Subject: Cable arm for our 2U rack servers

Hello,

We build 2U servers on slide rails. Technicians pull them out while they run, and the power and data cables behind snag or get unplugged. We need a cable management arm that carries the cables as the server moves. It ships in the box with every server, 100,000 a year, so it has to be cheap, but it must not feel flimsy.

The server comes out at least 650 mm. The cables weigh up to 2 kg, and the loaded arm may sag 5 mm at most. No cable should bend tighter than a 25 mm radius. We would like 1,500 mm² clear for the bundle, and one cable must be exchangeable without pulling out the rest. The arm should weigh no more than 1.3 kg.

With everything shut it must stay within 2U (88.9 mm), pass between rack posts 450 mm apart, and stick out no more than 150 mm behind the rail ends when the server is home. Exhaust air at up to 60 °C blows through it. Any plastic must be UL 94 V-0.

It attaches to our rails only. Each rail end has an upright seat, 25 mm deep, for a flat tongue 27 mm wide and 1.2 mm thick, then a body 32 mm high. The seat holds by the edges, is open behind, and has a catching edge 14 mm from the tongue's tip. The two fixed seats are level and 437 mm apart between the tongues' inward faces. The moving seat is 17 mm inboard of its fixed one and 33 mm ahead. Fitting and removal must need no tools: under 30 N to release, yet each fixing holds a 100 N pull. One article must serve left and right; a workshop may convert it.

You press sheet metal and mould plastics. We know that you have no welding line and cannot coin edges in the press.

Regards,
Server hardware purchasing

---

## What the rack leaves us

The arm has 150 mm behind the rails, 450 mm between the posts and 88.9 mm of height. It must follow 650 mm of travel. The cases that load it are:

- 20 N of cable, with the server home or anywhere along its travel.
- The same load while someone has unclipped one side.
- A 100 N tug on any one fixing.
- Exhaust air at 60 °C.

## Which way to fold, and what keeps it level

| Choice | Option | At the brief's limits | Verdict |
|---|---|---|---|
| Fold | Lengthwise, behind the server | Half the travel, 325 mm, sticks out behind; 150 allowed | Loses |
| | Crosswise, two links and an elbow | Lies between the rails | Chosen |
| Weight | Hung from the rail fixings alone | Two hinges with 0.2 mm play over 31 mm drop the elbow 361 mm away by 2 × 0.2 × 361/31 = 4.7 mm, before anything bends | Loses |
| | A support under the arm, to the opposite rail | Carries the elbow from below | Chosen |
| Support | Two stages | Must close to 398 mm and open to 750; two 390 mm sections with 100 mm overlap reach 680 | Loses |
| | Three stages | Reaches 849 mm | Chosen |

## Links as long as the rack allows

Each link is 360 mm between pins along its length. With the server home, the elbow basket's lip lies about 432 mm from the outer rail's seat plane, and the opposite seat is at 437, so there is little more to gain. This length gives 750 mm of travel with 155° between the links' pin lines, so they never pull straight and lock.

The cables run outside the fold. The elbow pins stand 65 mm apart to widen the turn, and a 34° crank brings the links close together again behind it. The links are 1.2 mm channels, 32 mm high. Each web has 69 vents 5 mm square, about 1,700 mm² of opening.

The end brackets are 1.6 mm. If the support is unclipped, each takes up to 20 × 361/2 = 3,600 Nmm in torsion. As an open channel with about 45 mm of developed width it sees 3 × 3,600/(45 × 1.6²) = 94 MPa of shear; 1.2 mm sheet would see 167. Those 94 MPa equal about 163 MPa of tension, which soft sheet may not bear, so the brackets are of HX340LAD, a galvanised sheet that yields at 340 MPa or more, though it is harder to form. The rail clips, which see more, are of the same grade.

## A support that grows from 398 to 837 mm

A lipped bar, an extension inside it and a hemmed slider inside that are all 1 mm sheet with 0.2 mm play. At 750 mm of travel both overlaps are still at least 100 mm.

A nylon runner under each link's crank rides on the support. Until the elbow leaves it, the worst case comes near 670 mm of travel, when the elbow stands over the middle of a 767 mm span: 20 × 767/4 = 3,800 Nmm. The extension's section modulus is about 63 mm³, so it sees about 60 MPa. The slider sees most if it comes fully out before the extension moves, at about 440 mm of travel: 13 N at the foot × 193 mm over 26 mm³ is about 97 MPa. Soft galvanised sheet usually yields above 140 MPa. Over the last 80 mm of travel the elbow has left the bar, and the inner link's baskets ride on it by two deeper ribs.

On the way home the bar meets a guide pin under the outer link and takes the folded arm along.

## Fixings that click in and let go

Each clip is a channel with a 27 × 1.2 mm nose. A 0.5 mm stainless spring carries two barbs, which must stand behind the seat's catching edge, 14 mm from the tip; drawn to 14.3 mm, they still have to be shortened. Pressing a blue button sinks them into a window, and a tab behind the button limits its travel. A 100 N pull puts 100/(2 × 2.3 × 0.5) = 43 MPa on the barbs, and their 1.4 mm rise adds 50 × 1.4 × 6/(2.3 × 0.5²) = 730 MPa of bending; the strip's temper must be chosen for that. Sinking them by about 1.8 mm should take about 20 N.

The rail clips are hinged to their brackets. A flat spring with a cross bar drops into notches in the bracket and locks the two in line.

## One article for both sides

Two handed versions would break the one-article rule, so the parts turn over. The link's openings for baskets and straps are symmetrical about mid-height. Three pins are held by DIN 6799 clips; a workshop draws them, turns the links end for end and the brackets over, and refits them. The support clip swivels 180° and a leaf spring locks it at both ends.

## Getting at one cable

Seven baskets, three on each link and one on the elbow, have hinged lids. A lid's barb sits 1.8 mm under a bead on the basket's outer wall; pressing that wall in frees it. Four hook-and-loop straps hold the bundle near the link ends.

## Pieces, materials, processes

| Piece | Material | Process at 100,000 a year | What it asks of the shape |
|---|---|---|---|
| Links, elbow, brackets | Galvanised steel: DX51D, 1.2 mm; brackets HX340LAD, 1.6 mm | Blanked, formed or drawn, trimmed, pierced | One thickness; holes pierced after forming |
| Clips, swivel bracket, slider | DX51D, 1.2 and 1 mm; rail clips HX340LAD, 1.2 mm | Progressive die; nose bevels ground, as we cannot coin | Reliefs at bends |
| Bar, extension | DX51D, 1 mm | Punched in the coil, roll formed | One constant section |
| Latch springs, hinge locks, lock leaf | 301 stainless strip, 0.5 mm | Progressive die | 2 mm bend radii |
| Pins, studs, shoulder rivets | C10C; support pin 23MnB4 | Cold headed, zinc plated | Hollow tails to roll over, or clip grooves |
| Baskets, lids, buttons | PC-ABS V-0 | Injection moulded | Draft, slides for undercuts |
| Runners | PA6 V-0 | Injection moulded | Two plain mould halves |

Small rivets, washers, wave washers, circlips and straps are bought. Everything is riveted, staked, clipped or snapped, so nothing needs welding.

## Order of assembly

1. Pin lids to baskets, snap three baskets into each link, and set the links in the elbow.
2. Add the runners and elbow pins from below, then the elbow basket and the guide pin.
3. Stake buttons to latch springs, rivet these and the hinge locks to the rail clips, and pin the clips to their brackets.
4. Place the inner end; join the outer bracket to its link with the end pin and circlip.
5. Build the support clip on its swivel bracket, with the slider on the foot. Push on the extension, press its stop tongue down, push on the bar, with the support pin already riveted in it, and stake the stop stud.
6. Join support, inner link and inner bracket with the support pin and its circlip. Thread the straps.

## Check against the brief

| Target | Verdict |
|---|---|
| Travel 650 mm | Met, 750 |
| Height 88.9 mm, shut | 71; met if the seats' middle lies 29 to 46 mm above the unit's floor, which the buyer must confirm |
| Width 450 mm | Met, 447 across the fixed clips |
| 150 mm behind the rails | Met, about 127 |
| Mass 1.3 kg | Met, 1.0 |
| Sag 5 mm under 2 kg | To be tested; estimate 3 while the elbow rides on the support. For the last 80 mm of travel, sag and stress must be worked out, or the travel ended at 670 |
| Bend radius 25 mm | Missed when cables are pulled taut: they lie on elbow corners of about 14 mm and link corners of 6 mm. Not shown for cables laid with slack |
| 1,500 mm² clear | Missed, about 1,300 |
| One cable exchangeable | Met, by the lids and straps that reopen |
| Release under 30 N, hold 100 N | To be tested |
| No tools at the rails | Clips push in and buttons free them; met only once the barbs are shortened |
| Left and right | Met, by workshop conversion |
| 60 °C air, V-0 | V-0 grades chosen for the mouldings; the straps' rating, the airflow and the loaded baskets' creep at 60 °C to be tested |
| Cheap | Not costed; parts, tools and assembly to be priced before release |
| Not flimsy | Not shown; to be judged by hand on samples |

Weak spots, and what must change before release; the model below has none of these changes yet:

- **Baskets.** Another 7 mm of height would give 1,500 mm². An open lid already swings up to about 105 mm, into the next unit's space, and that would get worse. Yet only the shut height is limited, and 71 + 7 = 78 mm is less than 2U, so the walls must grow by that much and the lids sit higher; open lids then reach about 112 mm. Shut, they would lie 43 + 7 = 50 mm above the middle of the rail seats, and half of 2U is 44: whether the seats sit at least 6 mm below the unit's middle must be checked first.
- **Barbs.** They reach 14.3 mm from the clip's tip and must end short of 14 mm, or they cannot catch.
- **Cable bends.** The corners of elbow and links need moulded guides of at least 25 mm radius. Their room in the folded arm has to be worked out.
- **Outer clip.** The server must come out about 100 mm before its button can be reached. The buyer must be asked whether that will do; if not, the button needs a pull that reaches past the folded arm.
- **Support unclipped.** The brackets and rail clips then carry everything. The brackets' sheet yields at twice their 163 MPa, but the clips, thinner and cut by a window, are weaker. A loaded arm should not be left like that. Even uncut, the clips' 41 mm of developed width would see 3 × 3,600/(41 × 1.2²) × √3 = 317 MPa, close to the 340 at which their sheet may yield, so they need reinforcing from seat to hinge, if latch and hinge lock leave the room, and must pass a load test with the support off.
- **Overload.** With 97 MPa in the slider under 20 N, soft sheet could yield from about 30 N, so the support is no handle or shelf. Slider and extension should be of HX340LAD, good for about 70 N, if it can be hemmed this tightly.

design.py (build123d, millimetres) builds the pieces and their assembly, and ends with product, the parts list, where each made piece names the folder of its shop programs. Its other words: bodies: what moves as one, the first standing still; joins: how the copies of a body hold; joints: a tree, each at 0 in the pose drawn; after: joints that move first; order: each copy with the way it comes from, and how far; show: about six seconds of the product at work; stands: false if it is held, hung or bolted down; mounted: what a wall, door or bench holds; part_of: the larger machine; limbs: a latch, tab or flap that bends as part of its piece; carries: the load of its use; yearly: how many are made in a year; spec: the ratings, loads, sizes and flows of such a product; tools: tool points with their payload. Part 1 of 2:

FILE: design.py
"""Folding cable management arm for a 2U rack server, with its telescopic support."""
from math import asin, atan, atan2, cos, degrees, hypot, radians, sin, tan

from build123d import *


SHEET, BEND = 1.2, 1.0  # galvanised sheet, inside radius
CORNER = SHEET + BEND
PLAY, PUNCH_R = 0.2, 0.6
PIN_D, PIN_HEAD = 4, (7, 0.8, 0.8, 0.4)  # a head: across, high, and width and height of its bevel
PIN_HOLE, PIVOT_HOLE = PIN_D + 0.1, PIN_D + PLAY
GROOVE_D, GROOVE_W, CIRCLIP_D, CIRCLIP_T, PIN_TIP = 3.2, 0.65, 7, 0.6, 1.2  # DIN 6799 clips keep the three pins that are drawn to change sides

# Links: the origin is the elbow pin
LINK_L, LINK_H, LINK_FLANGE = 360, 32, 7
PIN_BACK = 6  # from the web's outer face to a hinge pin
WEB_Y, CRANK, CRANK_R = 25, 34, 20
WRAP_STUB, WEB_SHORT = 2.5, 8
LUG_D, LUG_OFF, LUG_REACH, LUG_TAPER = 9.4, 1, 18, 45
VENT, VENT_PITCH, VENT_ROWS = 5, 7.5, 3
OPEN_VENTS = [(61, 3), (294, 6)]  # middle, columns
SUNK_VENTS = [(130, 6), (213, 8)]
PANEL_H, PANEL_RIM, PANEL_R, PANEL_DEPTH = 25, 6, 4, 1.2
GAUGE_X, GAUGE_D = 76, 4
SLIT, SLIT_X, SLIT_Z = (7, 1.4), 0.2, (3, -11.5)
BASKET_X = (92, 168, 260)
SEAT_W, SEAT_WINDOWS = 12.6, [(9.5, 5), (0, 6), (-9.5, 5)]  # middle and height of each basket window
STRAP_X, STRAP_UP_CRANK, STRAP_SLOT, STRAP_Z = 327, 30, (17.5, 2.4), 11.5

# Elbow and end brackets: their flanges lie outside those of links and clips
FORK_H = LINK_H + 2 * (SHEET + PLAY)
FORK_BACK, FORK_LUG = PIN_BACK + SHEET + PLAY, 10
ELBOW_PIN_Y, ELBOW_X, ELBOW_SHORT, ELBOW_FLANGE = 32.5, -17, 2.8, 6
ELBOW_LEDGE = (8.5, 44)
BRACKET_T, BRACKET_BEND = 1.6, 1.3  # the brackets bear the laden arm in torsion while the support is off its rail
BRACKET_H, BRACKET_BACK = LINK_H + 2 * (BRACKET_T + PLAY), PIN_BACK + BRACKET_T + 2 * PLAY
BRACKET_SHORT, BRACKET_FLANGE, KNEE_X, KNEE_R, BOSS_H, BOSS_DEPTH = 6, 7, 13, 12, 22, 1.5
INNER_BRACKET = (75, -2, [(13, 17), (35, 17), (50, 6)])  # between pins, y of the knee, place and width of each emboss
OUTER_BRACKET = (62, -8.5, [(12, 17), (32, 17)])
CAM_D, CAM_OFF = 12, 1.2  # the lugs at the clip's end are cams, which lift the hinge lock and drop it into their notches

# Clips: x runs back from the tip, z = 0 is the button's side of the web.
# The rail kit's own seat takes the nose of 27 x 1.2 and the channel to x = 25 by their edges, is open behind the window,
# and has a bridge that the barbs catch at x = 14; no public standard
NOSE_L, NOSE_W, NOSE_R, LEAD_IN = 13, 27, 2, (2, 0.35)
CLIP_FLANGE, CLIP_PIN_X, CLIP_SHORT, CLIP_LUG_L = 6.5, 46, 3.5, 8
WINDOW, WINDOW_X, WINDOW_R = (30, 16.4), 20, 2
BACKING_X, BACKING_L, BACKING_W, BACKING_DROP = 33.5, 15, 12, 8  # a tab behind the button ends its travel
RIVET_D, RIVET_HOLE = 2.5, 2.6
LATCH_RIVETS = [(30, 10.9), (30, -10.9)]
SPRING, SPRING_BEND = 0.5, 2
LATCH_X, LATCH_ROOT, LATCH_W, LATCH_END, EAR_GAP, ROOT_R = 25.5, 34, 27.4, 43, 16, 1.7
TONGUE_X, TONGUE_W, HEAD_L, HEAD_W = 6, 8.8, 2.5, 15
BARB_W, BARB_L, BARB_RISE = 2.3, 5, 16
LATCH_HOLES, LATCH_HOLE_D = [(37.5, 0), (39.5, 7.5), (39.5, -7.5)], 2.2
CLIMB_X, CURL_Y, CURL_W, CURL_WRAP = 37, 4.8, 7.2, 250
BUTTON, BUTTON_X, BUTTON_H, BUTTON_R = (19, 8.8), 19, 2, 2.5
PEG_X, PEG_D, PEG_HEAD = (13, 19), 2.4, (3.6, 0.6)
# Hinge lock: a flat spring behind each rail clip. Its cross bar locks clip and bracket in line, both ways, until it is lifted
HINGE_LOCK_W, HINGE_LOCK_ARM, HINGE_LOCK_ROOT, HINGE_LOCK_LIFT, CROSS_BAR = 30, 4.5, 33.5, 5.5, 3.4

# Support clip and its swivel
SWIVEL_X, SUPPORT_CLIP_L = 74, 107
UPRIGHT_R, UPRIGHT_Y, FOOT_FRONT, FOOT_R = 17.5, 14.2, 13, 12
PAD_D, PAD_H, WAVE_GAP = 10, 1.2, 0.6  # room for a wave washer
SWIVEL_GAP = PAD_H + WAVE_GAP
SHOULDER_D, SHOULDER_L, SHOULDER_HEAD = 5, SHEET + WAVE_GAP, (8, 1.8, 1.8, 0.9)
HOOK_X, HOOK_TIP, HOOK_W, HOOK_GAP, NOTCH_W = SWIVEL_X + UPRIGHT_R + 0.7, 86, 13, 3.3, 20
LOCK_X, LOCK_W, LOCK_R, LOCK_RIVETS = 43, 22, 3, [(48, 7), (48, -7)]
LOCK_END, LOCK_PAD, LOCK_PAD_Z = SUPPORT_CLIP_L + 2.5, 9, 6
LOCK_ROOT, LOCK_PRESET = 53, 2  # the tooth's shoulders bear on the upright, and hold the flat leaf bent by so many degrees
TOOTH_R, TOOTH_W, TOOTH_TIP, TOOTH_SLOT = 12, 6.4, (1.2, 4.6), (1.6, 5)
GAUGE_HOLES, GAUGE_HOLE_D = [(0, 11), (-10, -9)], 2  # in the upright, from its middle
LOCK_WINDOW, TOOTH_WINDOW, TOOTH_WINDOW_X = (20, 9), (4, 7), SWIVEL_X + TOOTH_R + 0.5

# Support: three nested sections, from the inner link's end to the opposite fixed rail
BAR_T, BAR_W, BAR_H, BAR_LIP, BAR_BEND = 1, 27, 8.4, 7, 0.8  # all three are of this sheet; the height leaves the slider's hems their radius
BAR_L, BAR_TAIL = 380, 11
EXT_LIP, EXT_L = 7, 376
EXT_W, EXT_H = BAR_W - 2 * (BAR_T + PLAY), BAR_H - 2 * (BAR_T + PLAY)
EXT_MOUTH, EXT_TRAVEL = 445, (-58, 211)  # from the bar's pivot
STOP_FROM_TAIL, STOP_HEAD = 20, (6, 1.1, 0.2, 0.2)
LANCE_X, LANCE_L, LANCE_W, LANCE_WINDOW, LANCE_DROP = 7, 16, 6, (20, 8.4), 7
EXT_HOLE_AT = (41, 5)
SLIDER_L, SLIDER_NOSE, SLIDER_OUT, SLIDER_TRAVEL, SLIDER_GROOVE = 315, 8, 13, 180, 8.6
SLIDER_W, SLIDER_H = EXT_W - 2 * (BAR_T + PLAY), EXT_H - 2 * (BAR_T + PLAY)
SLIDER_TAB_W, SLIDER_WINDOW = 6, (8, 8.4)
POST_D, POST_HOLE, COLLAR_D, WASHER = 5, 5.1, 12, (5.3, 20, 1.2)  # the support pin is riveted upright on the bar, over a wide washer
Z_BAR = PLAY
Z_EXT = Z_BAR + BAR_T + PLAY
Z_SLIDER = Z_EXT + BAR_T + PLAY
FOOT_PAD_H = Z_SLIDER + BAR_T - SHOULDER_L - SHEET

RIDE, BEVEL = 2.4, (3.5, 1.9)  # from the bar up to the elbow; width and height of the bevel
RUNNER_L, RUNNER_W, SADDLE_L, SADDLE_WALL, SADDLE_H = 40, 16, (24, 8), 1.4, 4.2
Z_MID = Z_BAR + BAR_H + RIDE + FORK_H / 2
GUIDE_AT, GUIDE_LUG, GUIDE_DROP = (116, WEB_Y + 4.6), 7.6, 7
GUIDE_HEAD = (6, (FORK_H - LINK_H) / 2 + RIDE + GUIDE_DROP, 0.5, 0.5)

# The rail kit: the outer and the support clip go on the two fixed rails, level with each other; the inner clip goes with the server
RAIL_SPAN, INNER_SEAT = 437, (17, 33)  # between the fixed clips' button sides; the inner clip lies so far inboard and ahead
STROKE = 750

# Baskets, lids and straps: x is out from the link's web, y is up from its middle
BASKET_W, WALL, FLOOR_T, DRAFT = 21, 2.5, 3, 0.6
BACK_T, BACK_TOP, STEP_Y, HOLLOW = 3, 34.4, 5, 2.4
FLOOR_Y, FRONT_X, FRONT_TOP, BASKET_R = -11.5, 30.7, 39.3, 6.5
RIB_T, RIB_H, RIBS, RIB_START, RIB_TOP = 1.8, 2.5, 4, 2, 30.5
SKID_H = 4.2  # under the floor the two middle ribs are deeper: they stiffen the catch, and ride on the bar at the end of the stroke
BEAD, BEAD_Y = 2.1, 36.6  # the lid's barb snaps under this bead
HINGE, KNUCKLE_R, KNUCKLE_W = (3, 38.5), 3.5, 10
LID_PIN_D, LID_PIN_HEAD = 3, (5.5, 0.8, 0.8, 0.4)
HOOKS_W, HOOK_T, HOOK_LEG, HOOK_Y, TONGUE_T, CLICK = 12, 2.2, 2.2, (-12, 7), 1.2, 0.8
EAR_R, LID_Y, LID_T, LID_STEP, LID_WINDOW, LID_GUSSET = 3.7, 40, 2.2, (17, 0.5), 13, 20
LIP_X, LIP_Y, CATCH, RAMP, CHEEK_T = 40.5, 31.2, 1.8, 9, 1.5
STOP_RIB, STOP_RIB_W, STOP_RIB_GAP = (1.6, 2.2), 10, 2.6  # under the lid: it ends the travel of the basket's wall
STRAP_T, STRAP_W, STRAP_HEAD_W = 1.2, 16, 22  # all four soft loops hang alike, and their spare length is left out

ELBOW_TURN, OUTER_LINK_TURN, BAR_TURN, SWIVEL_TURN = -4, 2, 2.2, 25
INNER_BRACKET_TURN, OUTER_BRACKET_TURN, INNER_CLIP_TURN, OUTER_CLIP_TURN = 92, 100, 78, 119

LOW, HIGH = (Align.MIN, Align.CENTER), (Align.MAX, Align.CENTER)


def polar(r, angle, about=(0, 0)):
    return about[0] + r * cos(radians(angle)), about[1] + r * sin(radians(angle))


def rounded(points, radius):
    with BuildLine() as line:
        FilletPolyline(*points, radius=radius)
    return line.wire()


def bent(points, t, r):
    """Section of a strip along these points of its middle line, bent with inside radius r."""
    with BuildSketch() as section:
        trace(rounded(points, r + t / 2), line_width=t)
    return section.sketch


def channel(path, height, flange, t=SHEET, r=BEND):
    """A channel whose web's outer face follows the path, with the flanges on its left."""
    y = (height - t) / 2
    with BuildPart() as part:
        with BuildSketch(Plane(path @ 0, x_dir=Vector(0, 0, 1).cross(path % 0), z_dir=path % 0)):
            add(bent([(flange, y), (t / 2, y), (t / 2, -y), (flange, -y)], t, r))
        sweep(path=path)
    return part.part


def flanges(height, t=SHEET):
    """The planes of a channel's two flanges."""
    return Plane.XY.offset(-height / 2), Plane.XY.offset(height / 2 - t)


def lug(eye, d, foot, foot_d=1.6):
    """A hinge lug that is round at its eye and tapers to a foot on the flange."""
    run = (foot[0] - eye[0], foot[1] - eye[1])
    toward, side = degrees(atan2(run[1], run[0])), 90 - degrees(asin((d - foot_d) / 2 / hypot(*run)))
    with BuildSketch() as outline:
        with Locations(eye):
            Circle(d / 2)
        Polygon(polar(d / 2, toward + side, eye), polar(d / 2, toward - side, eye), polar(foot_d / 2, toward - side, foot), polar(foot_d / 2, toward + side, foot), align=None)
    return outline.sketch


def on_flange(path, distance, flange):
    """A point just inside a flange's edge, so far along the web; negative counts from its end."""
    u = distance / path.length % 1
    return tuple(path @ u + Vector(0, 0, 1).cross(path % u) * (flange - 1))[:2]


def web_plane(point, angle=0):
    """A web's outer face at this point; z points through the sheet."""
    return Plane((*point, 0), x_dir=polar(1, angle), z_dir=polar(1, angle + 90))


def dent(plane, length, height, r, depth, through=0):
    """The hollow of an emboss in a web or, through a sheet so thick, the swelling on its far side."""
    grow = through * tan(radians(22.5))
    with BuildPart() as part:
        with BuildSketch(plane.offset(through)):
            RectangleRounded(length + 2 * grow, height + 2 * grow, r + grow)
        extrude(amount=depth, taper=45)
    return part.part


def seat_windows():
    with BuildSketch() as windows:
        for z, height in SEAT_WINDOWS:
            with Locations((0, z)):
                RectangleRounded(SEAT_W, height, PUNCH_R)
    return windows.sketch


WRAP_X = PIN_BACK * tan(radians(CRANK / 2))
CRANK_X = WRAP_X + (WEB_Y + PIN_BACK) / tan(radians(CRANK))
LINK_END = (LINK_L, WEB_Y + PIN_BACK)
CRANK_STRAP = polar(STRAP_UP_CRANK, CRANK, (WRAP_X, -PIN_BACK))
PANELS = [(web_plane((x, WEB_Y)), n * VENT_PITCH + PANEL_RIM, PANEL_H, PANEL_R, PANEL_DEPTH) for x, n in SUNK_VENTS]


def link_path(stub=WRAP_STUB, end=LINK_L - WEB_SHORT):
    return rounded([(-stub, -PIN_BACK), (WRAP_X, -PIN_BACK), (CRANK_X, WEB_Y), (end, WEB_Y)], [PIN_BACK, CRANK_R])


def link_line(start, end, inset):
    """Corners of a line along a link's flange, so far in from the web: from so far up the crank to x = end."""
    first = polar(inset, CRANK + 90, polar(start, CRANK, (WRAP_X, -PIN_BACK)))
    return [first, (CRANK_X - inset * tan(radians(CRANK / 2)), WEB_Y + inset), (end, WEB_Y + inset)]


def link_openings():
    """The vents, basket windows and strap slots in a link's web, seen square to its straight part."""
    with BuildSketch(Plane.XZ) as openings:
        for x, columns in OPEN_VENTS + SUNK_VENTS:
            with Locations((x, 0)), GridLocations(VENT_PITCH, VENT_PITCH, columns, VENT_ROWS):
                RectangleRounded(VENT, VENT, PUNCH_R)
        with Locations([(x, 0) for x in BASKET_X]):
            add(seat_windows())
        for x, angle in ((STRAP_X, 0), (polar(SHEET / 2, CRANK + 90, CRANK_STRAP)[0], CRANK)):
            with Locations((x, STRAP_Z), (x, -STRAP_Z)):
                RectangleRounded(STRAP_SLOT[0] * cos(radians(angle)) + SHEET * sin(radians(angle)), STRAP_SLOT[1], PUNCH_R)
    return openings.sketch


def make_link():
    path = link_path()
    with BuildPart() as link:
        add(channel(path, LINK_H, PIN_BACK - 1))
        with BuildSketch(*flanges(LINK_H)):
            trace(rounded(link_line(WRAP_STUB, LINK_L - WEB_SHORT, LINK_FLANGE - 2), CRANK_R + LINK_FLANGE - 2), line_width=4)
            add(lug((0, LUG_OFF), LUG_D, on_flange(path, LUG_REACH, LINK_FLANGE)))
            add(lug((LINK_L, LINK_END[1] + LUG_OFF), LUG_D, on_flange(path, -LUG_TAPER, LINK_FLANGE)))
            with Locations(GUIDE_AT):
                Circle(GUIDE_LUG / 2)
        extrude(amount=SHEET)
        for panel in PANELS:
            add(dent(*panel, SHEET))
            add(dent(*panel), mode=Mode.SUBTRACT)
        with BuildSketch(Plane.XZ):
            with Locations([(SLIT_X, z) for z in SLIT_Z]):
                RectangleRounded(*SLIT, PUNCH_R)
        extrude(amount=FORK_BACK, mode=Mode.SUBTRACT)
        extrude(link_openings(), LINK_END[1], both=True, mode=Mode.SUBTRACT)
        with Locations(web_plane((GAUGE_X, WEB_Y + SHEET))):
            Hole(GAUGE_D / 2, CORNER)
        with Locations((0, 0), LINK_END, GUIDE_AT):
            Hole(PIVOT_HOLE / 2)
    return link.part


def elbow_path(end=-ELBOW_SHORT):
    y, r = ELBOW_PIN_Y + FORK_BACK, -ELBOW_X - ELBOW_SHORT - 0.5
    return rounded([(end, y), (ELBOW_X, y), (ELBOW_X, -y), (end, -y)], r)


def make_elbow():
    path, pins = elbow_path(), [(0, ELBOW_PIN_Y), (0, -ELBOW_PIN_Y)]
    with BuildPart() as elbow:
        add(channel(path, FORK_H, ELBOW_FLANGE))
        with BuildSketch(*flanges(FORK_H)):
            for pin, reach in zip(pins, (LUG_REACH, -LUG_REACH)):
                add(lug(pin, FORK_LUG, on_flange(path, reach, ELBOW_FLANGE - 1), 4))
            with Locations((ELBOW_X + CORNER + 0.5, 0)):
                RectangleRounded(*ELBOW_LEDGE, 3, align=LOW)
        extrude(amount=SHEET)
        with BuildSketch(web_plane((ELBOW_X, 0), -90)):
            add(seat_windows())
        extrude(amount=SHEET, mode=Mode.SUBTRACT)
        with Locations(pins):
            Hole(PIN_HOLE / 2)
    return elbow.part


def make_runner():
    """It hangs on the elbow pin by either eye, and its saddle cups the link's flange. The bevel climbs the support's edge and steps."""
    sides = (-PIN_BACK - PLAY / 2, LINK_FLANGE - PIN_BACK + PLAY / 2)
    with BuildPart() as runner:
        with BuildSketch():
            SlotCenterToCenter(RUNNER_L, RUNNER_W)
        extrude(amount=BEVEL[1] - RIDE)
        extrude(runner.faces().sort_by(Axis.Z)[0], BEVEL[1], taper=degrees(atan2(*BEVEL)))
        with BuildSketch(), Locations((0, sum(sides) / 2)):
            Rectangle(SADDLE_L[0], LINK_FLANGE + PLAY)
            Rectangle(SADDLE_L[0] - 2 * SADDLE_WALL, LINK_FLANGE + PLAY - 2 * SADDLE_WALL, mode=Mode.SUBTRACT)
        extrude(amount=(FORK_H - LINK_H) / 2)
        with BuildSketch():
            for length, y, edge in zip(SADDLE_L, sides, (Align.MAX, Align.MIN)):
                with Locations((0, y)):
                    Rectangle(length, SADDLE_WALL, align=(Align.CENTER, edge))
        extrude(amount=SADDLE_H)
        with Locations(-Plane.XY.offset(-RIDE)), GridLocations(RUNNER_L, 0, 2, 1):
            CounterBoreHole(PIVOT_HOLE / 2, PIN_HEAD[0] / 2 + PLAY, RIDE + FORK_H - BRACKET_H)
    return runner.part


def bracket_web(length, knee, bosses):
    """Corners of an end bracket's web from the clip's end to the link's, whose pin is the origin, and its embosses."""
    lean = degrees(asin(BRACKET_BACK / hypot(KNEE_X, knee)) + atan2(knee, KNEE_X))
    points = [(BRACKET_SHORT - length, -BRACKET_BACK), (-KNEE_X, knee), polar(BRACKET_BACK, -90 - lean)]
    angle = degrees(atan2(knee + BRACKET_BACK, length - BRACKET_SHORT - KNEE_X))
    return points, [(web_plane(polar(-s, angle, points[1]), angle), w, BOSS_H, min(w / 2 - 0.5, 5), BOSS_DEPTH) for s, w in bosses]


def make_bracket(length, knee, bosses):
    points, dents = bracket_web(length, knee, bosses)
    path = rounded(points, KNEE_R)
    with BuildPart() as bracket:
        add(channel(path, BRACKET_H, BRACKET_FLANGE, BRACKET_T, BRACKET_BEND))
        with BuildSketch(*flanges(BRACKET_H, BRACKET_T)):
            add(lug((0, 0), FORK_LUG, on_flange(path, -KNEE_X, BRACKET_FLANGE)))
            add(lug((-length, -CAM_OFF), CAM_D, on_flange(path, KNEE_X, BRACKET_FLANGE)))
            with Locations((-length, PLAY - PIN_BACK)):
                Rectangle(CROSS_BAR + 0.1, CAM_D, align=(Align.CENTER, Align.MAX), mode=Mode.SUBTRACT)
        extrude(amount=BRACKET_T)
        for boss in dents:
            add(dent(*boss, BRACKET_T))
            add(dent(*boss), mode=Mode.SUBTRACT)
        with Locations((0, 0), (-length, 0)):
            Hole(PIN_HOLE / 2)
    return bracket.part


def make_inner_bracket():
    return make_bracket(*INNER_BRACKET)


def make_outer_bracket():
    return make_bracket(*OUTER_BRACKET)


def clip_web(end):
    """The flat of a clip's web, with the nose, the window and the latch's rivet holes."""
    with BuildSketch() as web:
        Rectangle(end, NOSE_W, align=LOW)
        fillet(web.vertices().group_by(Axis.X)[0], NOSE_R)
        with Locations((NOSE_L, 0)):
            Rectangle(end - NOSE_L, LINK_H - 2 * CORNER, align=LOW)
        with Locations((WINDOW_X, 0)):
            RectangleRounded(*WINDOW, WINDOW_R, mode=Mode.SUBTRACT)
        with Locations(LATCH_RIVETS):
            Circle(RIVET_HOLE / 2, mode=Mode.SUBTRACT)
    return web.sketch


def lead_in():
    """What is taken off both faces of a nose, so that it finds its seat."""
    with BuildPart() as wedges:
        with BuildSketch(Plane.XZ):
            Polygon((0, 0), (0, -LEAD_IN[1]), (LEAD_IN[0], 0), align=None)
            Polygon((0, -SHEET), (LEAD_IN[0], -SHEET), (0, LEAD_IN[1] - SHEET), align=None)
        extrude(amount=NOSE_W, both=True)
    return wedges.part


def clip_flanges(end, tip):
    """A clip's two flanges, from the shoulder of its nose to its end; they reach to z = tip."""
    y = (LINK_H - SHEET) / 2
    with BuildPart() as part:
        with BuildSketch(Plane.YZ.offset(NOSE_L)):
            add(bent([(y, tip), (y, -SHEET / 2), (-y, -SHEET / 2), (-y, tip)], SHEET, BEND))
            Rectangle(LINK_H - 2 * CORNER, LINK_H, mode=Mode.SUBTRACT)
        extrude(amount=end - NOSE_L)
    return part.part


CLIP_PIN_Z = PIN_BACK - SHEET
BACKING_LINE = [(WINDOW_X + WINDOW[0] / 2 + 0.5, -SHEET / 2), (BACKING_X, -SHEET / 2), polar(BACKING_L, 180 + BACKING_DROP, (BACKING_X, -SHEET / 2))]

def backing_tab():
    with BuildPart() as tab:
        with BuildSketch(Plane.XZ):
            add(bent(BACKING_LINE, SHEET, BEND))
        extrude(amount=BACKING_W / 2, both=True)
    return tab.part


def clip_lug():
    with BuildSketch() as lug:
        with Locations((CLIP_PIN_X - CLIP_LUG_L / 2, CLIP_PIN_Z + LUG_OFF)):
            SlotCenterToCenter(CLIP_LUG_L, LUG_D)
    return lug.sketch

def make_rail_clip():
    end = CLIP_PIN_X - CLIP_SHORT
    with BuildPart() as clip:
        extrude(clip_web(end), -SHEET)
        add(lead_in(), mode=Mode.SUBTRACT)
        add([clip_flanges(end, CLIP_FLANGE - SHEET), backing_tab()])
        with BuildSketch(Plane.XZ.offset(-LINK_H / 2), Plane.XZ.offset(LINK_H / 2 - SHEET)):
            add(clip_lug())
        extrude(amount=SHEET)
        with BuildSketch(Plane.XZ):
            with Locations((CLIP_PIN_X, CLIP_PIN_Z)):
                Circle(PIVOT_HOLE / 2)
        extrude(amount=LINK_H, both=True, mode=Mode.SUBTRACT)
    return clip.part


def support_clip_web():
    with BuildSketch() as web:
        add(clip_web(SUPPORT_CLIP_L))
        with Locations(LOCK_RIVETS):
            Circle(RIVET_HOLE / 2, mode=Mode.SUBTRACT)
        with Locations((SWIVEL_X, 0)):
            Circle(PIN_HOLE / 2, mode=Mode.SUBTRACT)
        with Locations((TOOTH_WINDOW_X, 0)):
            RectangleRounded(*TOOTH_WINDOW, 0.6, mode=Mode.SUBTRACT)
        with Locations((HOOK_X - BEND - SHEET, 0)):
            with GridLocations(0, (NOTCH_W + HOOK_W) / 2, 1, 2):
                Rectangle(SUPPORT_CLIP_L, (NOTCH_W - HOOK_W) / 2, align=LOW, mode=Mode.SUBTRACT)
        with Locations((HOOK_X - BEND, 0)):
            Rectangle(SUPPORT_CLIP_L, NOTCH_W, align=LOW, mode=Mode.SUBTRACT)
    return web.sketch


HOOK_LINE = [(HOOK_X - BEND - 0.5, -SHEET / 2), (HOOK_X + SHEET / 2, -SHEET / 2), (HOOK_X + SHEET / 2, HOOK_GAP + SHEET / 2), (HOOK_TIP, HOOK_GAP + SHEET / 2)]


def make_support_clip():
    with BuildPart() as clip:
        extrude(support_clip_web(), -SHEET)
        add(lead_in(), mode=Mode.SUBTRACT)
        add([clip_flanges(SUPPORT_CLIP_L, -CLIP_FLANGE), backing_tab()])
        with BuildSketch(Plane.XZ):  # the hook reaches round the upright's rim and ends the swivel's turn
            add(bent(HOOK_LINE, SHEET, BEND))
        extrude(amount=HOOK_W / 2, both=True)
    return clip.part


BARB_X, BARB_Y = TONGUE_X + HEAD_L, (HEAD_W - BARB_W) / 2
BARB_LINE = [(BARB_X - 0.5, SPRING / 2), (BARB_X + 1, SPRING / 2), polar(BARB_L, BARB_RISE, (BARB_X + 1, SPRING / 2))]


def latch_plate(end):
    """The flat of a latch spring: two riveted ears, and between them the tongue with its cross head."""
    with BuildSketch() as plate:
        with Locations((LATCH_X, 0)):
            RectangleRounded(end - LATCH_X, LATCH_W, 2, align=LOW)
        with Locations((LATCH_ROOT, 0)), GridLocations(0, (EAR_GAP + TONGUE_W) / 2, 1, 2):
            RectangleRounded(LATCH_ROOT, (EAR_GAP - TONGUE_W) / 2, ROOT_R, align=HIGH, mode=Mode.SUBTRACT)
        with Locations((TONGUE_X, 0)):
            Rectangle(end - TONGUE_X, TONGUE_W, align=LOW)
            Rectangle(HEAD_L, HEAD_W, align=LOW)
        fillet(plate.vertices().group_by(Axis.X)[0], 1.5)
        with Locations(LATCH_RIVETS):
            Circle(RIVET_HOLE / 2, mode=Mode.SUBTRACT)
        with Locations([(x, 0) for x in PEG_X]):
            Circle(PEG_D / 2 + 0.05, mode=Mode.SUBTRACT)
    return plate.sketch


def latch(end):
    with BuildPart() as part:
        extrude(latch_plate(end), SPRING)
        with BuildSketch(Plane.XZ.offset(BARB_Y), Plane.XZ.offset(-BARB_Y)):
            add(bent(BARB_LINE, SPRING, SPRING_BEND))
        extrude(amount=BARB_W / 2, both=True)
    return part.part


def make_support_latch():
    with BuildPart() as part:
        add(latch(LATCH_END))
        with Locations(LATCH_HOLES):
            Hole(LATCH_HOLE_D / 2)
    return part.part


CURL_R = (PIVOT_HOLE + SPRING) / 2
CLIMB_FROM, CURL_AT = (CLIMB_X + 1, SPRING / 2), (CLIP_PIN_X, CLIP_PIN_Z)
CLIMB_RUN = (CURL_AT[0] - CLIMB_FROM[0], CURL_AT[1] - CLIMB_FROM[1])
CLIMB = degrees(atan2(CLIMB_RUN[1], CLIMB_RUN[0]) - asin(CURL_R / hypot(*CLIMB_RUN)))
CLIMB_LINE = [(CLIMB_X - 0.5, SPRING / 2), CLIMB_FROM, polar(CURL_R, CLIMB - 90, CURL_AT)]


def make_rail_latch():
    """Its tail ends in two curls round the hinge pin."""
    with BuildPart() as part:
        add(latch(CLIMB_X))
        with BuildSketch(Plane.XZ.offset(CURL_Y), Plane.XZ.offset(-CURL_Y)):
            with BuildLine():
                FilletPolyline(*CLIMB_LINE, radius=SPRING_BEND + SPRING / 2)
                CenterArc(CURL_AT, CURL_R, CLIMB - 90, CURL_WRAP)
            trace(line_width=SPRING)
        extrude(amount=CURL_W / 2, both=True)
    return part.part


def make_button(staked=True):
    with BuildPart() as button:
        with BuildSketch():
            with Locations((BUTTON_X, 0)):
                RectangleRounded(*BUTTON, BUTTON_R)
        extrude(amount=BUTTON_H, taper=3)
        fillet(button.edges().group_by(Axis.Z)[-1], 0.6)
        with BuildSketch(), Locations([(x, 0) for x in PEG_X]):
            Circle(PEG_D / 2)
        extrude(amount=-SPRING - (0 if staked else PEG_HEAD[1] * (PEG_HEAD[0] / PEG_D) ** 2))
        if staked:
            with BuildSketch(Plane.XY.offset(-SPRING)), Locations([(x, 0) for x in PEG_X]):
                Circle(PEG_HEAD[0] / 2)
            extrude(amount=-PEG_HEAD[1])
    return button.part


LOCK_Z, TOOTH_X = -SHEET - SPRING / 2, SWIVEL_X + TOOTH_R
HINGE_LOCK_END = CLIP_PIN_X + CROSS_BAR / 2
HINGE_LOCK_LINE = [(LATCH_X, LOCK_Z), (HINGE_LOCK_ROOT, LOCK_Z), polar(HINGE_LOCK_END - HINGE_LOCK_ROOT, -HINGE_LOCK_LIFT, (HINGE_LOCK_ROOT, LOCK_Z))]


def make_hinge_lock():
    """As it sits on the cams of a bracket whose clip is swung aside; in the notches it lies flat."""
    with BuildPart() as lock:
        with BuildSketch(Plane.XZ):
            add(bent(HINGE_LOCK_LINE, SPRING, SPRING_BEND))
        extrude(amount=BRACKET_H / 2, both=True)
        with BuildSketch():
            with Locations((HINGE_LOCK_END, 0)):
                RectangleRounded(HINGE_LOCK_END - LATCH_X, HINGE_LOCK_W, 1, align=HIGH)
                Rectangle(CROSS_BAR, BRACKET_H, align=HIGH)
            with Locations((HINGE_LOCK_END - CROSS_BAR, 0)):
                RectangleRounded(HINGE_LOCK_END - CROSS_BAR - LATCH_ROOT, HINGE_LOCK_W - 2 * HINGE_LOCK_ARM, 1.5, align=HIGH, mode=Mode.SUBTRACT)
                Rectangle(HINGE_LOCK_END, BACKING_W + 2, align=HIGH, mode=Mode.SUBTRACT)
            with Locations(LATCH_RIVETS):
                Circle(RIVET_HOLE / 2, mode=Mode.SUBTRACT)
        extrude(amount=-CLIP_FLANGE, mode=Mode.INTERSECT)
    return lock.part


def preset(x, z):
    """Where a point of the lock leaf lies, as the leaf sits."""
    return polar(z - LOCK_Z, 90 - LOCK_PRESET, polar(x - LOCK_ROOT, -LOCK_PRESET, (LOCK_ROOT, LOCK_Z)))


LOCK_LINE = [(LOCK_X, LOCK_Z), *[preset(*p) for p in ((LOCK_ROOT, LOCK_Z), (LOCK_END, LOCK_Z), (LOCK_END, LOCK_PAD_Z), (LOCK_END - LOCK_PAD, LOCK_PAD_Z))]]
LOCK_WINDOW_END = TOOTH_X + SPRING_BEND + 1
TOOTH_Z = SWIVEL_GAP + TOOTH_TIP[0] + (TOOTH_X - LOCK_ROOT) * tan(radians(LOCK_PRESET))
TOOTH_LINE = [preset(*p) for p in ((LOCK_WINDOW_END + 0.5, LOCK_Z), (TOOTH_X, LOCK_Z), (TOOTH_X, TOOTH_Z))]


def make_lock_leaf():
    with BuildPart() as leaf:
        with BuildSketch(Plane.XZ):
            add(bent(LOCK_LINE, SPRING, SPRING_BEND))
        extrude(amount=LOCK_W / 2, both=True)
        fillet([e for e in leaf.edges() if abs(e.length - SPRING) < 0.01 and not LOCK_X + 1 < e.center().X < LOCK_END - LOCK_PAD - 1 and e.center().X < LOCK_END - LOCK_R], LOCK_R)
        with BuildSketch(), Locations((LOCK_WINDOW_END, 0)):  # room for the swivel rivet
            RectangleRounded(*LOCK_WINDOW, 1, align=HIGH)
        extrude(amount=-CLIP_FLANGE, mode=Mode.SUBTRACT)
        with BuildSketch(Plane.XZ):
            add(bent(TOOTH_LINE, SPRING, SPRING_BEND))
        extrude(amount=TOOTH_W / 2, both=True)
        with Locations((TOOTH_X, 0, TOOTH_LINE[-1][1])), GridLocations(0, TOOTH_TIP[1] + TOOTH_W, 1, 2):  # the tooth's shoulders
            Box(TOOTH_W, TOOTH_W, 2 * TOOTH_TIP[0], mode=Mode.SUBTRACT)
        with Locations(LOCK_RIVETS):
            Hole(RIVET_HOLE / 2)
    return leaf.part


SWIVEL_LINE = [(-FOOT_FRONT, SHEET / 2), (UPRIGHT_Y + SHEET / 2, SHEET / 2), (UPRIGHT_Y + SHEET / 2, Z_MID + UPRIGHT_R)]


def make_swivel_bracket():
    upright = Plane((0, UPRIGHT_Y, Z_MID), x_dir=(1, 0, 0), z_dir=(0, 1, 0))
    up = (Align.CENTER, Align.CENTER, Align.MIN)
    with BuildPart() as bracket:
        with BuildSketch(Plane.YZ):
            add(bent(SWIVEL_LINE, SHEET, BEND))
        extrude(amount=UPRIGHT_R, both=True)
        fillet(bracket.edges().filter_by(Axis.Z).group_by(Axis.Y)[0], FOOT_R)
        with BuildSketch(upright):
            Rectangle(2 * UPRIGHT_R, UPRIGHT_R, align=(Align.CENTER, Align.MAX))
            Circle(UPRIGHT_R, mode=Mode.SUBTRACT)
            with GridLocations(2 * TOOTH_R, 0, 2, 1):
                Rectangle(*TOOTH_SLOT)
            with Locations([(x, -z) for x, z in GAUGE_HOLES]):
                Circle(GAUGE_HOLE_D / 2)
        extrude(amount=SHEET, mode=Mode.SUBTRACT)
        for plane, height, hole in ((Plane.XY, FOOT_PAD_H, PIN_HOLE), (upright, PAD_H, SHOULDER_D + PLAY)):
            with Locations(plane.offset(SHEET)):
                Cone(PAD_D / 2 + height, PAD_D / 2, height, align=up)
            with Locations(plane):
                Cone(PAD_D / 2 + height, PAD_D / 2, height, align=up, mode=Mode.SUBTRACT)
                Cylinder(hole / 2, SHEET + height, align=up, mode=Mode.SUBTRACT)
    return bracket.part


def lipped_line(width, height, lip, t):
    """Middle line of a section that is closed above, with two lips below."""
    y, top = (width - t) / 2, height - t / 2
    return [(width / 2 - lip, t / 2), (y, t / 2), (y, top), (-y, top), (-y, t / 2), (lip - width / 2, t / 2)]


BAR_LINE, EXT_LINE = lipped_line(BAR_W, BAR_H, BAR_LIP, BAR_T), lipped_line(EXT_W, EXT_H, EXT_LIP, BAR_T)
STOP_X = EXT_L - STOP_FROM_TAIL
BAR_SLOT = [STOP_X - EXT_MOUTH - travel for travel in EXT_TRAVEL]
BAR_SLOT_W = STOP_HEAD[0] + 2 * PLAY


def make_support_bar():
    with BuildPart() as bar:
        with BuildSketch(Plane.YZ.offset(-BAR_L)):
            add(bent(BAR_LINE, BAR_T, BAR_BEND))
        extrude(amount=BAR_L + BAR_TAIL)
        with BuildSketch():
            Circle(POST_HOLE / 2)
            with Locations((sum(BAR_SLOT) / 2, 0)):
                SlotOverall(BAR_SLOT[0] - BAR_SLOT[1] + STOP_HEAD[0], BAR_SLOT_W)
        extrude(amount=BAR_H, mode=Mode.SUBTRACT)
    return bar.part


LANCE_ROOT = (LANCE_X + 1.5, EXT_H - BAR_T / 2)
LANCE_FLAT = LANCE_ROOT[0] - LANCE_X + LANCE_L
LANCE_LINE = [(LANCE_X - 0.5, LANCE_ROOT[1]), LANCE_ROOT, polar(LANCE_L, -LANCE_DROP, LANCE_ROOT)]


def make_extension(stopped=True):
    with BuildPart() as extension:
        with BuildSketch(Plane.YZ):
            add(bent(EXT_LINE, BAR_T, BAR_BEND))
        extrude(amount=EXT_L)
        with BuildSketch(Plane.XY.offset(EXT_H - BAR_T)):
            with Locations((LANCE_X, 0)):
                RectangleRounded(*LANCE_WINDOW, 0.5, align=LOW)
            with Locations(EXT_HOLE_AT, (STOP_X, 0)):
                Circle(PIN_HOLE / 2)
        extrude(amount=BAR_T, mode=Mode.SUBTRACT)
        with BuildSketch(Plane.XZ):  # the tongue is pressed down when the slider is in, and stops it
            if stopped:
                add(bent(LANCE_LINE, BAR_T, BAR_BEND))
            else:
                with Locations((LANCE_X, LANCE_ROOT[1])):
                    Rectangle(LANCE_FLAT, BAR_T, align=LOW)
        extrude(amount=LANCE_W / 2, both=True)
    return extension.part


SLIDER_Y = (SLIDER_W - SLIDER_H) / 2  # the middle of a hem
TAB_X = SLIDER_OUT + LANCE_LINE[-1][0] + SLIDER_TRAVEL + BAR_T / 2
SLIDER_WINDOW_END = TAB_X + 2.5
TAB_LINE = [(SLIDER_WINDOW_END + 0.5, BAR_T / 2), (TAB_X, BAR_T / 2), (TAB_X, SLIDER_H)]


def make_slider():
    """A strip with both edges hemmed; the extension's tongue runs in the groove between them."""
    with BuildPart() as slider:
        with BuildSketch(Plane.YZ.offset(-SLIDER_NOSE)):
            with Locations((0, SLIDER_H / 2)):
                SlotOverall(SLIDER_W, SLIDER_H)
                SlotCenterToCenter(2 * SLIDER_Y, 2 * BAR_BEND, mode=Mode.SUBTRACT)
                Rectangle(SLIDER_GROOVE, SLIDER_H, align=(Align.CENTER, Align.MIN), mode=Mode.SUBTRACT)
        extrude(amount=SLIDER_L)
        with BuildSketch():
            Circle((SHOULDER_D + PLAY) / 2)
            with Locations((SLIDER_WINDOW_END, 0)):
                RectangleRounded(*SLIDER_WINDOW, 0.5, align=HIGH)
        extrude(amount=BAR_T, mode=Mode.SUBTRACT)
        with BuildSketch(Plane.XZ):
            add(bent(TAB_LINE, BAR_T, BAR_BEND))
        extrude(amount=SLIDER_TAB_W / 2, both=True)
    return slider.part


FRONT_OUT, FLOOR_OUT = FRONT_X + WALL, FLOOR_Y - FLOOR_T
LOW_X = HOLLOW + FLOOR_T
RIB_ROOT = [(FRONT_OUT - 1, RIB_TOP), (FRONT_OUT - 1, FLOOR_OUT + 1), (LOW_X + BASKET_R, FLOOR_OUT + 1), (LOW_X, HOOK_Y[0] + 1), (RIB_START, HOOK_Y[0] + 1)]  # within wall, floor and heel


def drafted(section, width):
    """A moulded section, thickest in the parting plane at its middle."""
    with BuildPart() as part:
        extrude(section, width / 2, dir=(0, 0, 1))
        draft(part.faces().filter_by(Axis.Z, reverse=True), Plane.XY, DRAFT)
        mirror(about=Plane.XY)
    return part.part


def make_basket():
    r_out, hook_x = BASKET_R + WALL, -SHEET - PLAY
    with BuildSketch() as trough:
        with BuildLine():
            FilletPolyline((LOW_X, STEP_Y), (LOW_X, FLOOR_Y), (FRONT_X, FLOOR_Y), (FRONT_X, FRONT_TOP), radius=BASKET_R)
            Polyline((FRONT_X, FRONT_TOP), (FRONT_OUT + BEAD - 1, FRONT_TOP), (FRONT_OUT + BEAD, BEAD_Y + 0.5), (FRONT_OUT + BEAD, BEAD_Y), (FRONT_OUT, BEAD_Y))
            FilletPolyline((FRONT_OUT, BEAD_Y), (FRONT_OUT, FLOOR_OUT), (HOLLOW, FLOOR_OUT), (HOLLOW, STEP_Y - 0.8), radius=r_out)
            Polyline((HOLLOW, STEP_Y - 0.8), (0, STEP_Y - 0.8), (0, BACK_TOP), (BACK_T, BACK_TOP), (BACK_T, STEP_Y + 1.6), (LOW_X, STEP_Y))
        make_face()
    with BuildSketch() as heel:
        Polygon((0, HOOK_Y[0]), (LOW_X + 2, HOOK_Y[0]), (LOW_X, HOOK_Y[0] + HOOK_T), (0, HOOK_Y[0] + HOOK_T), align=None)
    with BuildSketch() as knuckle:
        with Locations(HINGE):
            Circle(KNUCKLE_R)
        Polygon((PLAY, HINGE[1]), (PLAY, BACK_TOP - 4), (BACK_T - PLAY, BACK_TOP - 4), polar(KNUCKLE_R - 0.3, -25, HINGE), align=None)
    with BuildSketch() as catches:  # two hooks drop into the link's windows, and the tongue's barb clicks into the third
        for y in HOOK_Y:
            top, back = y + HOOK_T - 0.1, hook_x - HOOK_T
            Polygon((1, y), (1, top), (back, top), (back, y - HOOK_LEG), (hook_x, y - HOOK_LEG), (hook_x, y), align=None)
        root, tip = HOOK_Y[0] + 1, SEAT_WINDOWS[1][1] / 2 - 2 * PLAY
        Polygon((0, root), (TONGUE_T, root), (TONGUE_T, tip), (-CLICK, tip), (-CLICK, tip - 0.6), (0, tip - 3), align=None)
    with BuildPart() as basket:
        add([drafted(trough.sketch, BASKET_W), drafted(heel.sketch, BASKET_W), drafted(knuckle.sketch, KNUCKLE_W)])
        add([drafted(catch, HOOKS_W) for catch in catches.faces()])
        pitch = (BASKET_W - RIB_T) / (RIBS - 1)
        for i in range(RIBS):
            x, y = FRONT_OUT + RIB_H, FLOOR_OUT - (SKID_H if 0 < i < RIBS - 1 else RIB_H)
            with BuildSketch(Plane.XY.offset(i * pitch - BASKET_W / 2)):
                with BuildLine():
                    FilletPolyline((RIB_START + BASKET_R, y), (x, y), (x, RIB_TOP), radius=r_out + RIB_H)
                    Line((x, RIB_TOP), RIB_ROOT[0])
                    FilletPolyline(*RIB_ROOT[:3], radius=r_out - 1)
                    Polyline(*RIB_ROOT[2:], (RIB_START, FLOOR_OUT), (RIB_START + BASKET_R, y))
                make_face()
            extrude(amount=RIB_T, dir=(0, 0, 1))
        with BuildSketch(), Locations(HINGE):
            Circle((LID_PIN_D + PLAY) / 2)
        extrude(amount=KNUCKLE_W / 2, both=True, taper=-DRAFT, mode=Mode.SUBTRACT)
    return basket.part


LID_TOP, LIP_IN = LID_Y + LID_T + LID_STEP[1], FRONT_OUT + BEAD + 0.3
LID_GAP = KNUCKLE_W + 2 * PLAY


def make_lid():
    barb, face = FRONT_OUT + BEAD - CATCH, LIP_IN + LID_T - 0.4
    ramp = polar(BEAD_Y - LIP_Y - 1, RAMP - 90, (barb, BEAD_Y - 0.1))
    with BuildSketch() as flap:
        Polygon((HINGE[0], LID_Y + LID_T - 0.1), (HINGE[0], LID_Y - LID_T), (LID_GUSSET, LID_Y), (LIP_IN - 1, LID_Y), (LIP_IN, LID_Y - 1), (LIP_IN, BEAD_Y - 0.1),
                (barb, BEAD_Y - 0.1), ramp, (ramp[0] + 0.6, LIP_Y), (LIP_X, LIP_Y), (LIP_X, LIP_Y + 1.5), (face + 0.3, LIP_Y + 4), (face, LID_Y + 0.5),
                (LIP_IN - 0.5, LID_TOP), (LID_STEP[0] + 1, LID_TOP), (LID_STEP[0], LID_Y + LID_T - 0.1), align=None)
    with BuildSketch() as ear, Locations(HINGE):
        Circle(EAR_R)
    with BuildSketch() as rib, Locations((FRONT_X - STOP_RIB_GAP, LID_Y)):
        Rectangle(STOP_RIB[0], 2 * STOP_RIB[1], align=HIGH)
    with BuildPart() as lid:
        add([drafted(flap.sketch, BASKET_W), drafted(ear.sketch, BASKET_W), drafted(rib.sketch, STOP_RIB_W)])
        with BuildSketch(Plane.XY.offset(-BASKET_W / 2), Plane.XY.offset(BASKET_W / 2 - CHEEK_T)):  # cheeks of the finger lip
            with BuildLine():
                ThreePointArc((LIP_IN - 0.5, LID_TOP - 0.3), (LIP_X - 1.6, LID_Y - 1), (LIP_X - 0.3, LIP_Y + 1))
                Polyline((LIP_X - 0.3, LIP_Y + 1), (face - 0.5, LIP_Y + 3), (face - 1, LID_Y), (LIP_IN - 0.5, LID_TOP - 0.3))
            make_face()
        extrude(amount=CHEEK_T, dir=(0, 0, 1))
        with BuildSketch(Plane.YZ), Locations((LIP_Y, 0)):
            RectangleRounded(LIP_X, BASKET_W + 0.2, 3.5, align=LOW)
        extrude(amount=2 * LIP_X, both=True, mode=Mode.INTERSECT)
        with BuildSketch(Plane.XZ.offset(-BACK_TOP)):
            Rectangle(2 * LID_WINDOW, LID_GAP)
        extrude(amount=-2 * (EAR_R + 1), taper=-DRAFT, mode=Mode.SUBTRACT)
        with Locations(HINGE):
            Hole((LID_PIN_D + 0.1) / 2)
    return lid.part

def pin_outline(d, grip, head, shoulder=None, flared=True):
    """Half section of a semi-tubular pin, head on z = 0; its hollow tail is rolled out over what it grips."""
    r, bore, lip, lip_r = d / 2, 0.25 * d, 0.15 * d, 0.75 * d
    end = -grip - (lip if flared else lip * (lip_r**2 - bore**2) / (r**2 - bore**2))
    head_d, head_h, bevel_w, bevel_h = head
    neck = [(shoulder[0] / 2, 0), (shoulder[0] / 2, -shoulder[1]), (r, -shoulder[1])] if shoulder else [(r, 0)]
    tail = [(r, -grip), (lip_r, -grip), (lip_r, end)] if flared else [(r, end + 0.3), (r - 0.2, end)]
    return [(0, head_h), (head_d / 2 - bevel_w, head_h), (head_d / 2, head_h - bevel_h), (head_d / 2, 0), *neck, *tail, (bore, end), (bore, -grip), (0, 0.4 - grip)]


def make_pin(*sizes, flared=True):
    with BuildPart() as pin:
        with BuildSketch(Plane.XZ):
            Polygon(*pin_outline(*sizes, flared=flared), align=None)
        revolve(axis=Axis.Z)
    return pin.part


PINS = {  # shank, grip, head, shoulder
    "Hinge pin": (PIN_D, BRACKET_H, PIN_HEAD),
    "Lid pin": (LID_PIN_D, BASKET_W, LID_PIN_HEAD),
    "Shoulder rivet": (PIN_D, SHOULDER_L + SHEET, SHOULDER_HEAD, (SHOULDER_D, SHOULDER_L)),
    "Stop stud": (PIN_D, BAR_T, STOP_HEAD),
}
COLLAR_H = RIDE - (BRACKET_H - FORK_H) / 2
CLIPPED_PINS = {  # grip, head, and the tail that is riveted under it
    "End pin": (BRACKET_H, PIN_HEAD),
    "Guide pin": (LINK_H, GUIDE_HEAD),
    "Support pin": (BRACKET_H, (COLLAR_D, COLLAR_H, 0, 0), (POST_D, BAR_T + WASHER[2])),
}


def clipped_outline(grip, head, tail=None, flared=True):
    """Half section of a pin that stands on its head, which bears on z = 0; its groove comes later."""
    r, top, (head_d, head_h, bevel_w, bevel_h) = PIN_D / 2, grip + PLAY + CIRCLIP_T + PIN_TIP, head
    below = [(x, z - head_h) for x, z in pin_outline(*tail, head, flared=flared)[4:]] if tail else [(head_d / 2 - bevel_w, -head_h), (0, -head_h)]
    return [(0, top), (r - 0.4, top), (r, top - 0.4), (r, 0), (head_d / 2, 0), (head_d / 2, bevel_h - head_h), *below]


def make_clipped_pin(*sizes, flared=True):
    with BuildPart() as pin:
        with BuildSketch(Plane.XZ):
            Polygon(*clipped_outline(*sizes, flared=flared), align=None)
            with Locations((GROOVE_D / 2, sizes[0] + PLAY)):
                Rectangle(PIN_D, GROOVE_W, align=(Align.MIN, Align.MIN), mode=Mode.SUBTRACT)
        revolve(axis=Axis.Z)
    return pin.part


def make_circlip():
    with BuildPart() as clip:
        with BuildSketch():
            Circle(CIRCLIP_D / 2)
            Circle(GROOVE_D / 2, mode=Mode.SUBTRACT)
            Rectangle(CIRCLIP_D, GROOVE_D - 0.5, align=HIGH, mode=Mode.SUBTRACT)
        extrude(amount=CIRCLIP_T)
    return clip.part


def make_strap():
    """Hook-and-loop tie: through both slots and round the cables; its tail lies against the head with the eye."""
    back, front, top, low = -SHEET - STRAP_T / 2 - 0.05, STRAP_T / 2 + 0.05, LINK_H / 2 + 3, -FORK_H / 2
    threaded = rounded([(4, -STRAP_Z), (back, -STRAP_Z), (back, STRAP_Z), (front, STRAP_Z), (front, top), (3, top), (3, top - 2)], 0.9)
    loop = rounded([(3, top - 2), (3, 10), (27, 4), (27, -13), (8, low)], [6, 9, 9])
    head = rounded([(4, -STRAP_Z), (7, -STRAP_Z), (14, -3), (21, low)], [3, 3])
    with BuildPart() as strap:
        for line, width in ((threaded, STRAP_W), (loop, STRAP_W), (head, STRAP_HEAD_W)):
            with BuildSketch():
                trace(line, line_width=STRAP_T)
            extrude(amount=width / 2, both=True)
        with Locations((17.5, -10, 0)):
            Box(5, 2.5, STRAP_W, mode=Mode.SUBTRACT)
    return strap.part


def make_rivet(springs):
    d, grip = RIVET_D, SHEET + springs * SPRING
    with BuildPart() as rivet:
        with BuildSketch(Plane.XZ):
            with BuildLine():
                TangentArc((0, 0.6 * d), (0.875 * d, 0), tangent=(1, 0))
                Polyline((0.875 * d, 0), (d / 2, 0), (d / 2, -grip), (0.875 * d, -grip))
                TangentArc((0, -grip - 0.6 * d), (0.875 * d, -grip), tangent=(1, 0))
                Line((0, -grip - 0.6 * d), (0, 0.6 * d))
            make_face()
        revolve(axis=Axis.Z)
    return rivet.part


def make_washer(bore, outside, t):
    with BuildPart() as washer:
        with BuildSketch():
            Circle(outside / 2)
            Circle(bore / 2, mode=Mode.SUBTRACT)
        extrude(amount=t)
    return washer.part


def at(place, *point):
    return tuple((place * Pos(*point)).position)


def way(place, *direction):
    return tuple(Vector(at(place, *direction)) - place.position)


def plan(point, angle):
    return Pos(point) * Rot(Z=angle)


def facing(place, point, angle):
    """Where a basket or strap stands on a web, looking this way in the frame of its carrier."""
    out = Vector(way(place, *polar(1, angle)))
    return plan(at(place, *point), degrees(atan2(out.Y, out.X))) * Rot(X=90)


ELBOW = plan((0, 0, Z_MID), ELBOW_TURN)
INNER_LINK = plan(at(ELBOW, 0, -ELBOW_PIN_Y), 0)
OUTER_LINK = plan(at(ELBOW, 0, ELBOW_PIN_Y), OUTER_LINK_TURN) * Rot(X=180)
LINKS = [INNER_LINK, OUTER_LINK]
RUNNERS = [plan(at(link, *polar(RUNNER_L / 2, CRANK)), turn) * Pos(Z=-FORK_H / 2) for link, turn in zip(LINKS, (CRANK, OUTER_LINK_TURN - CRANK + 180))]
BRACKETS = [plan(at(link, *LINK_END), turn) for link, turn in zip(LINKS, (INNER_BRACKET_TURN, OUTER_BRACKET_TURN))]
CLIP_PINS = [at(bracket, -sizes[0], 0) for bracket, sizes in zip(BRACKETS, (INNER_BRACKET, OUTER_BRACKET))]
BAR = plan((*at(INNER_LINK, *LINK_END)[:2], Z_BAR), BAR_TURN)
EXTENSION = BAR * Pos(-EXT_MOUTH, 0, Z_EXT - Z_BAR)
SLIDER = EXTENSION * Pos(-SLIDER_OUT, 0, Z_SLIDER - Z_EXT)
SWIVEL = plan(at(SLIDER, 0, 0, -Z_SLIDER), SWIVEL_TURN)
SUPPORT_CLIP = SWIVEL * Pos(-SWIVEL_X, UPRIGHT_Y + SHEET + SWIVEL_GAP, Z_MID) * Rot(X=90)
CLIPS = [plan(pin, turn) * Rot(X=-90) * Pos(-CLIP_PIN_X, 0, -CLIP_PIN_Z) for pin, turn in zip(CLIP_PINS, (INNER_CLIP_TURN, OUTER_CLIP_TURN))] + [SUPPORT_CLIP]
BASKETS = [facing(link, (x, WEB_Y), -90) for link in LINKS for x in BASKET_X] + [facing(ELBOW, (ELBOW_X, 0), 180)]
STRAPS = [facing(link, *seat) for link in LINKS for seat in ((CRANK_STRAP, CRANK - 90), ((STRAP_X, WEB_Y), -90))]
HINGE_PINS = [Pos(pin) * Pos(Z=BRACKET_H / 2) for pin in CLIP_PINS] + [Pos(link.position) * Pos(Z=FORK_H / 2 - BRACKET_H) * Rot(X=180) for link in LINKS]
CLIPPED = {"Support pin": BRACKETS[0].position, "End pin": BRACKETS[1].position, "Guide pin": at(OUTER_LINK, *GUIDE_AT)}
STANDING = {name: Pos(point) * Pos(Z=-CLIPPED_PINS[name][0] / 2) for name, point in CLIPPED.items()}
LID_PINS = [place * Pos(*HINGE) * Rot(X=0 if 3 <= i else 180) * Pos(Z=BASKET_W / 2) for i, place in enumerate(BASKETS)]
CLIP_RIVETS = [clip * Pos(x, y, SPRING) for clip in CLIPS[:2] for x, y in LATCH_RIVETS]
RIVETS = [SUPPORT_CLIP * Pos(x, y, z) for z, holes in ((SPRING, LATCH_RIVETS), (0, LOCK_RIVETS)) for x, y in holes]
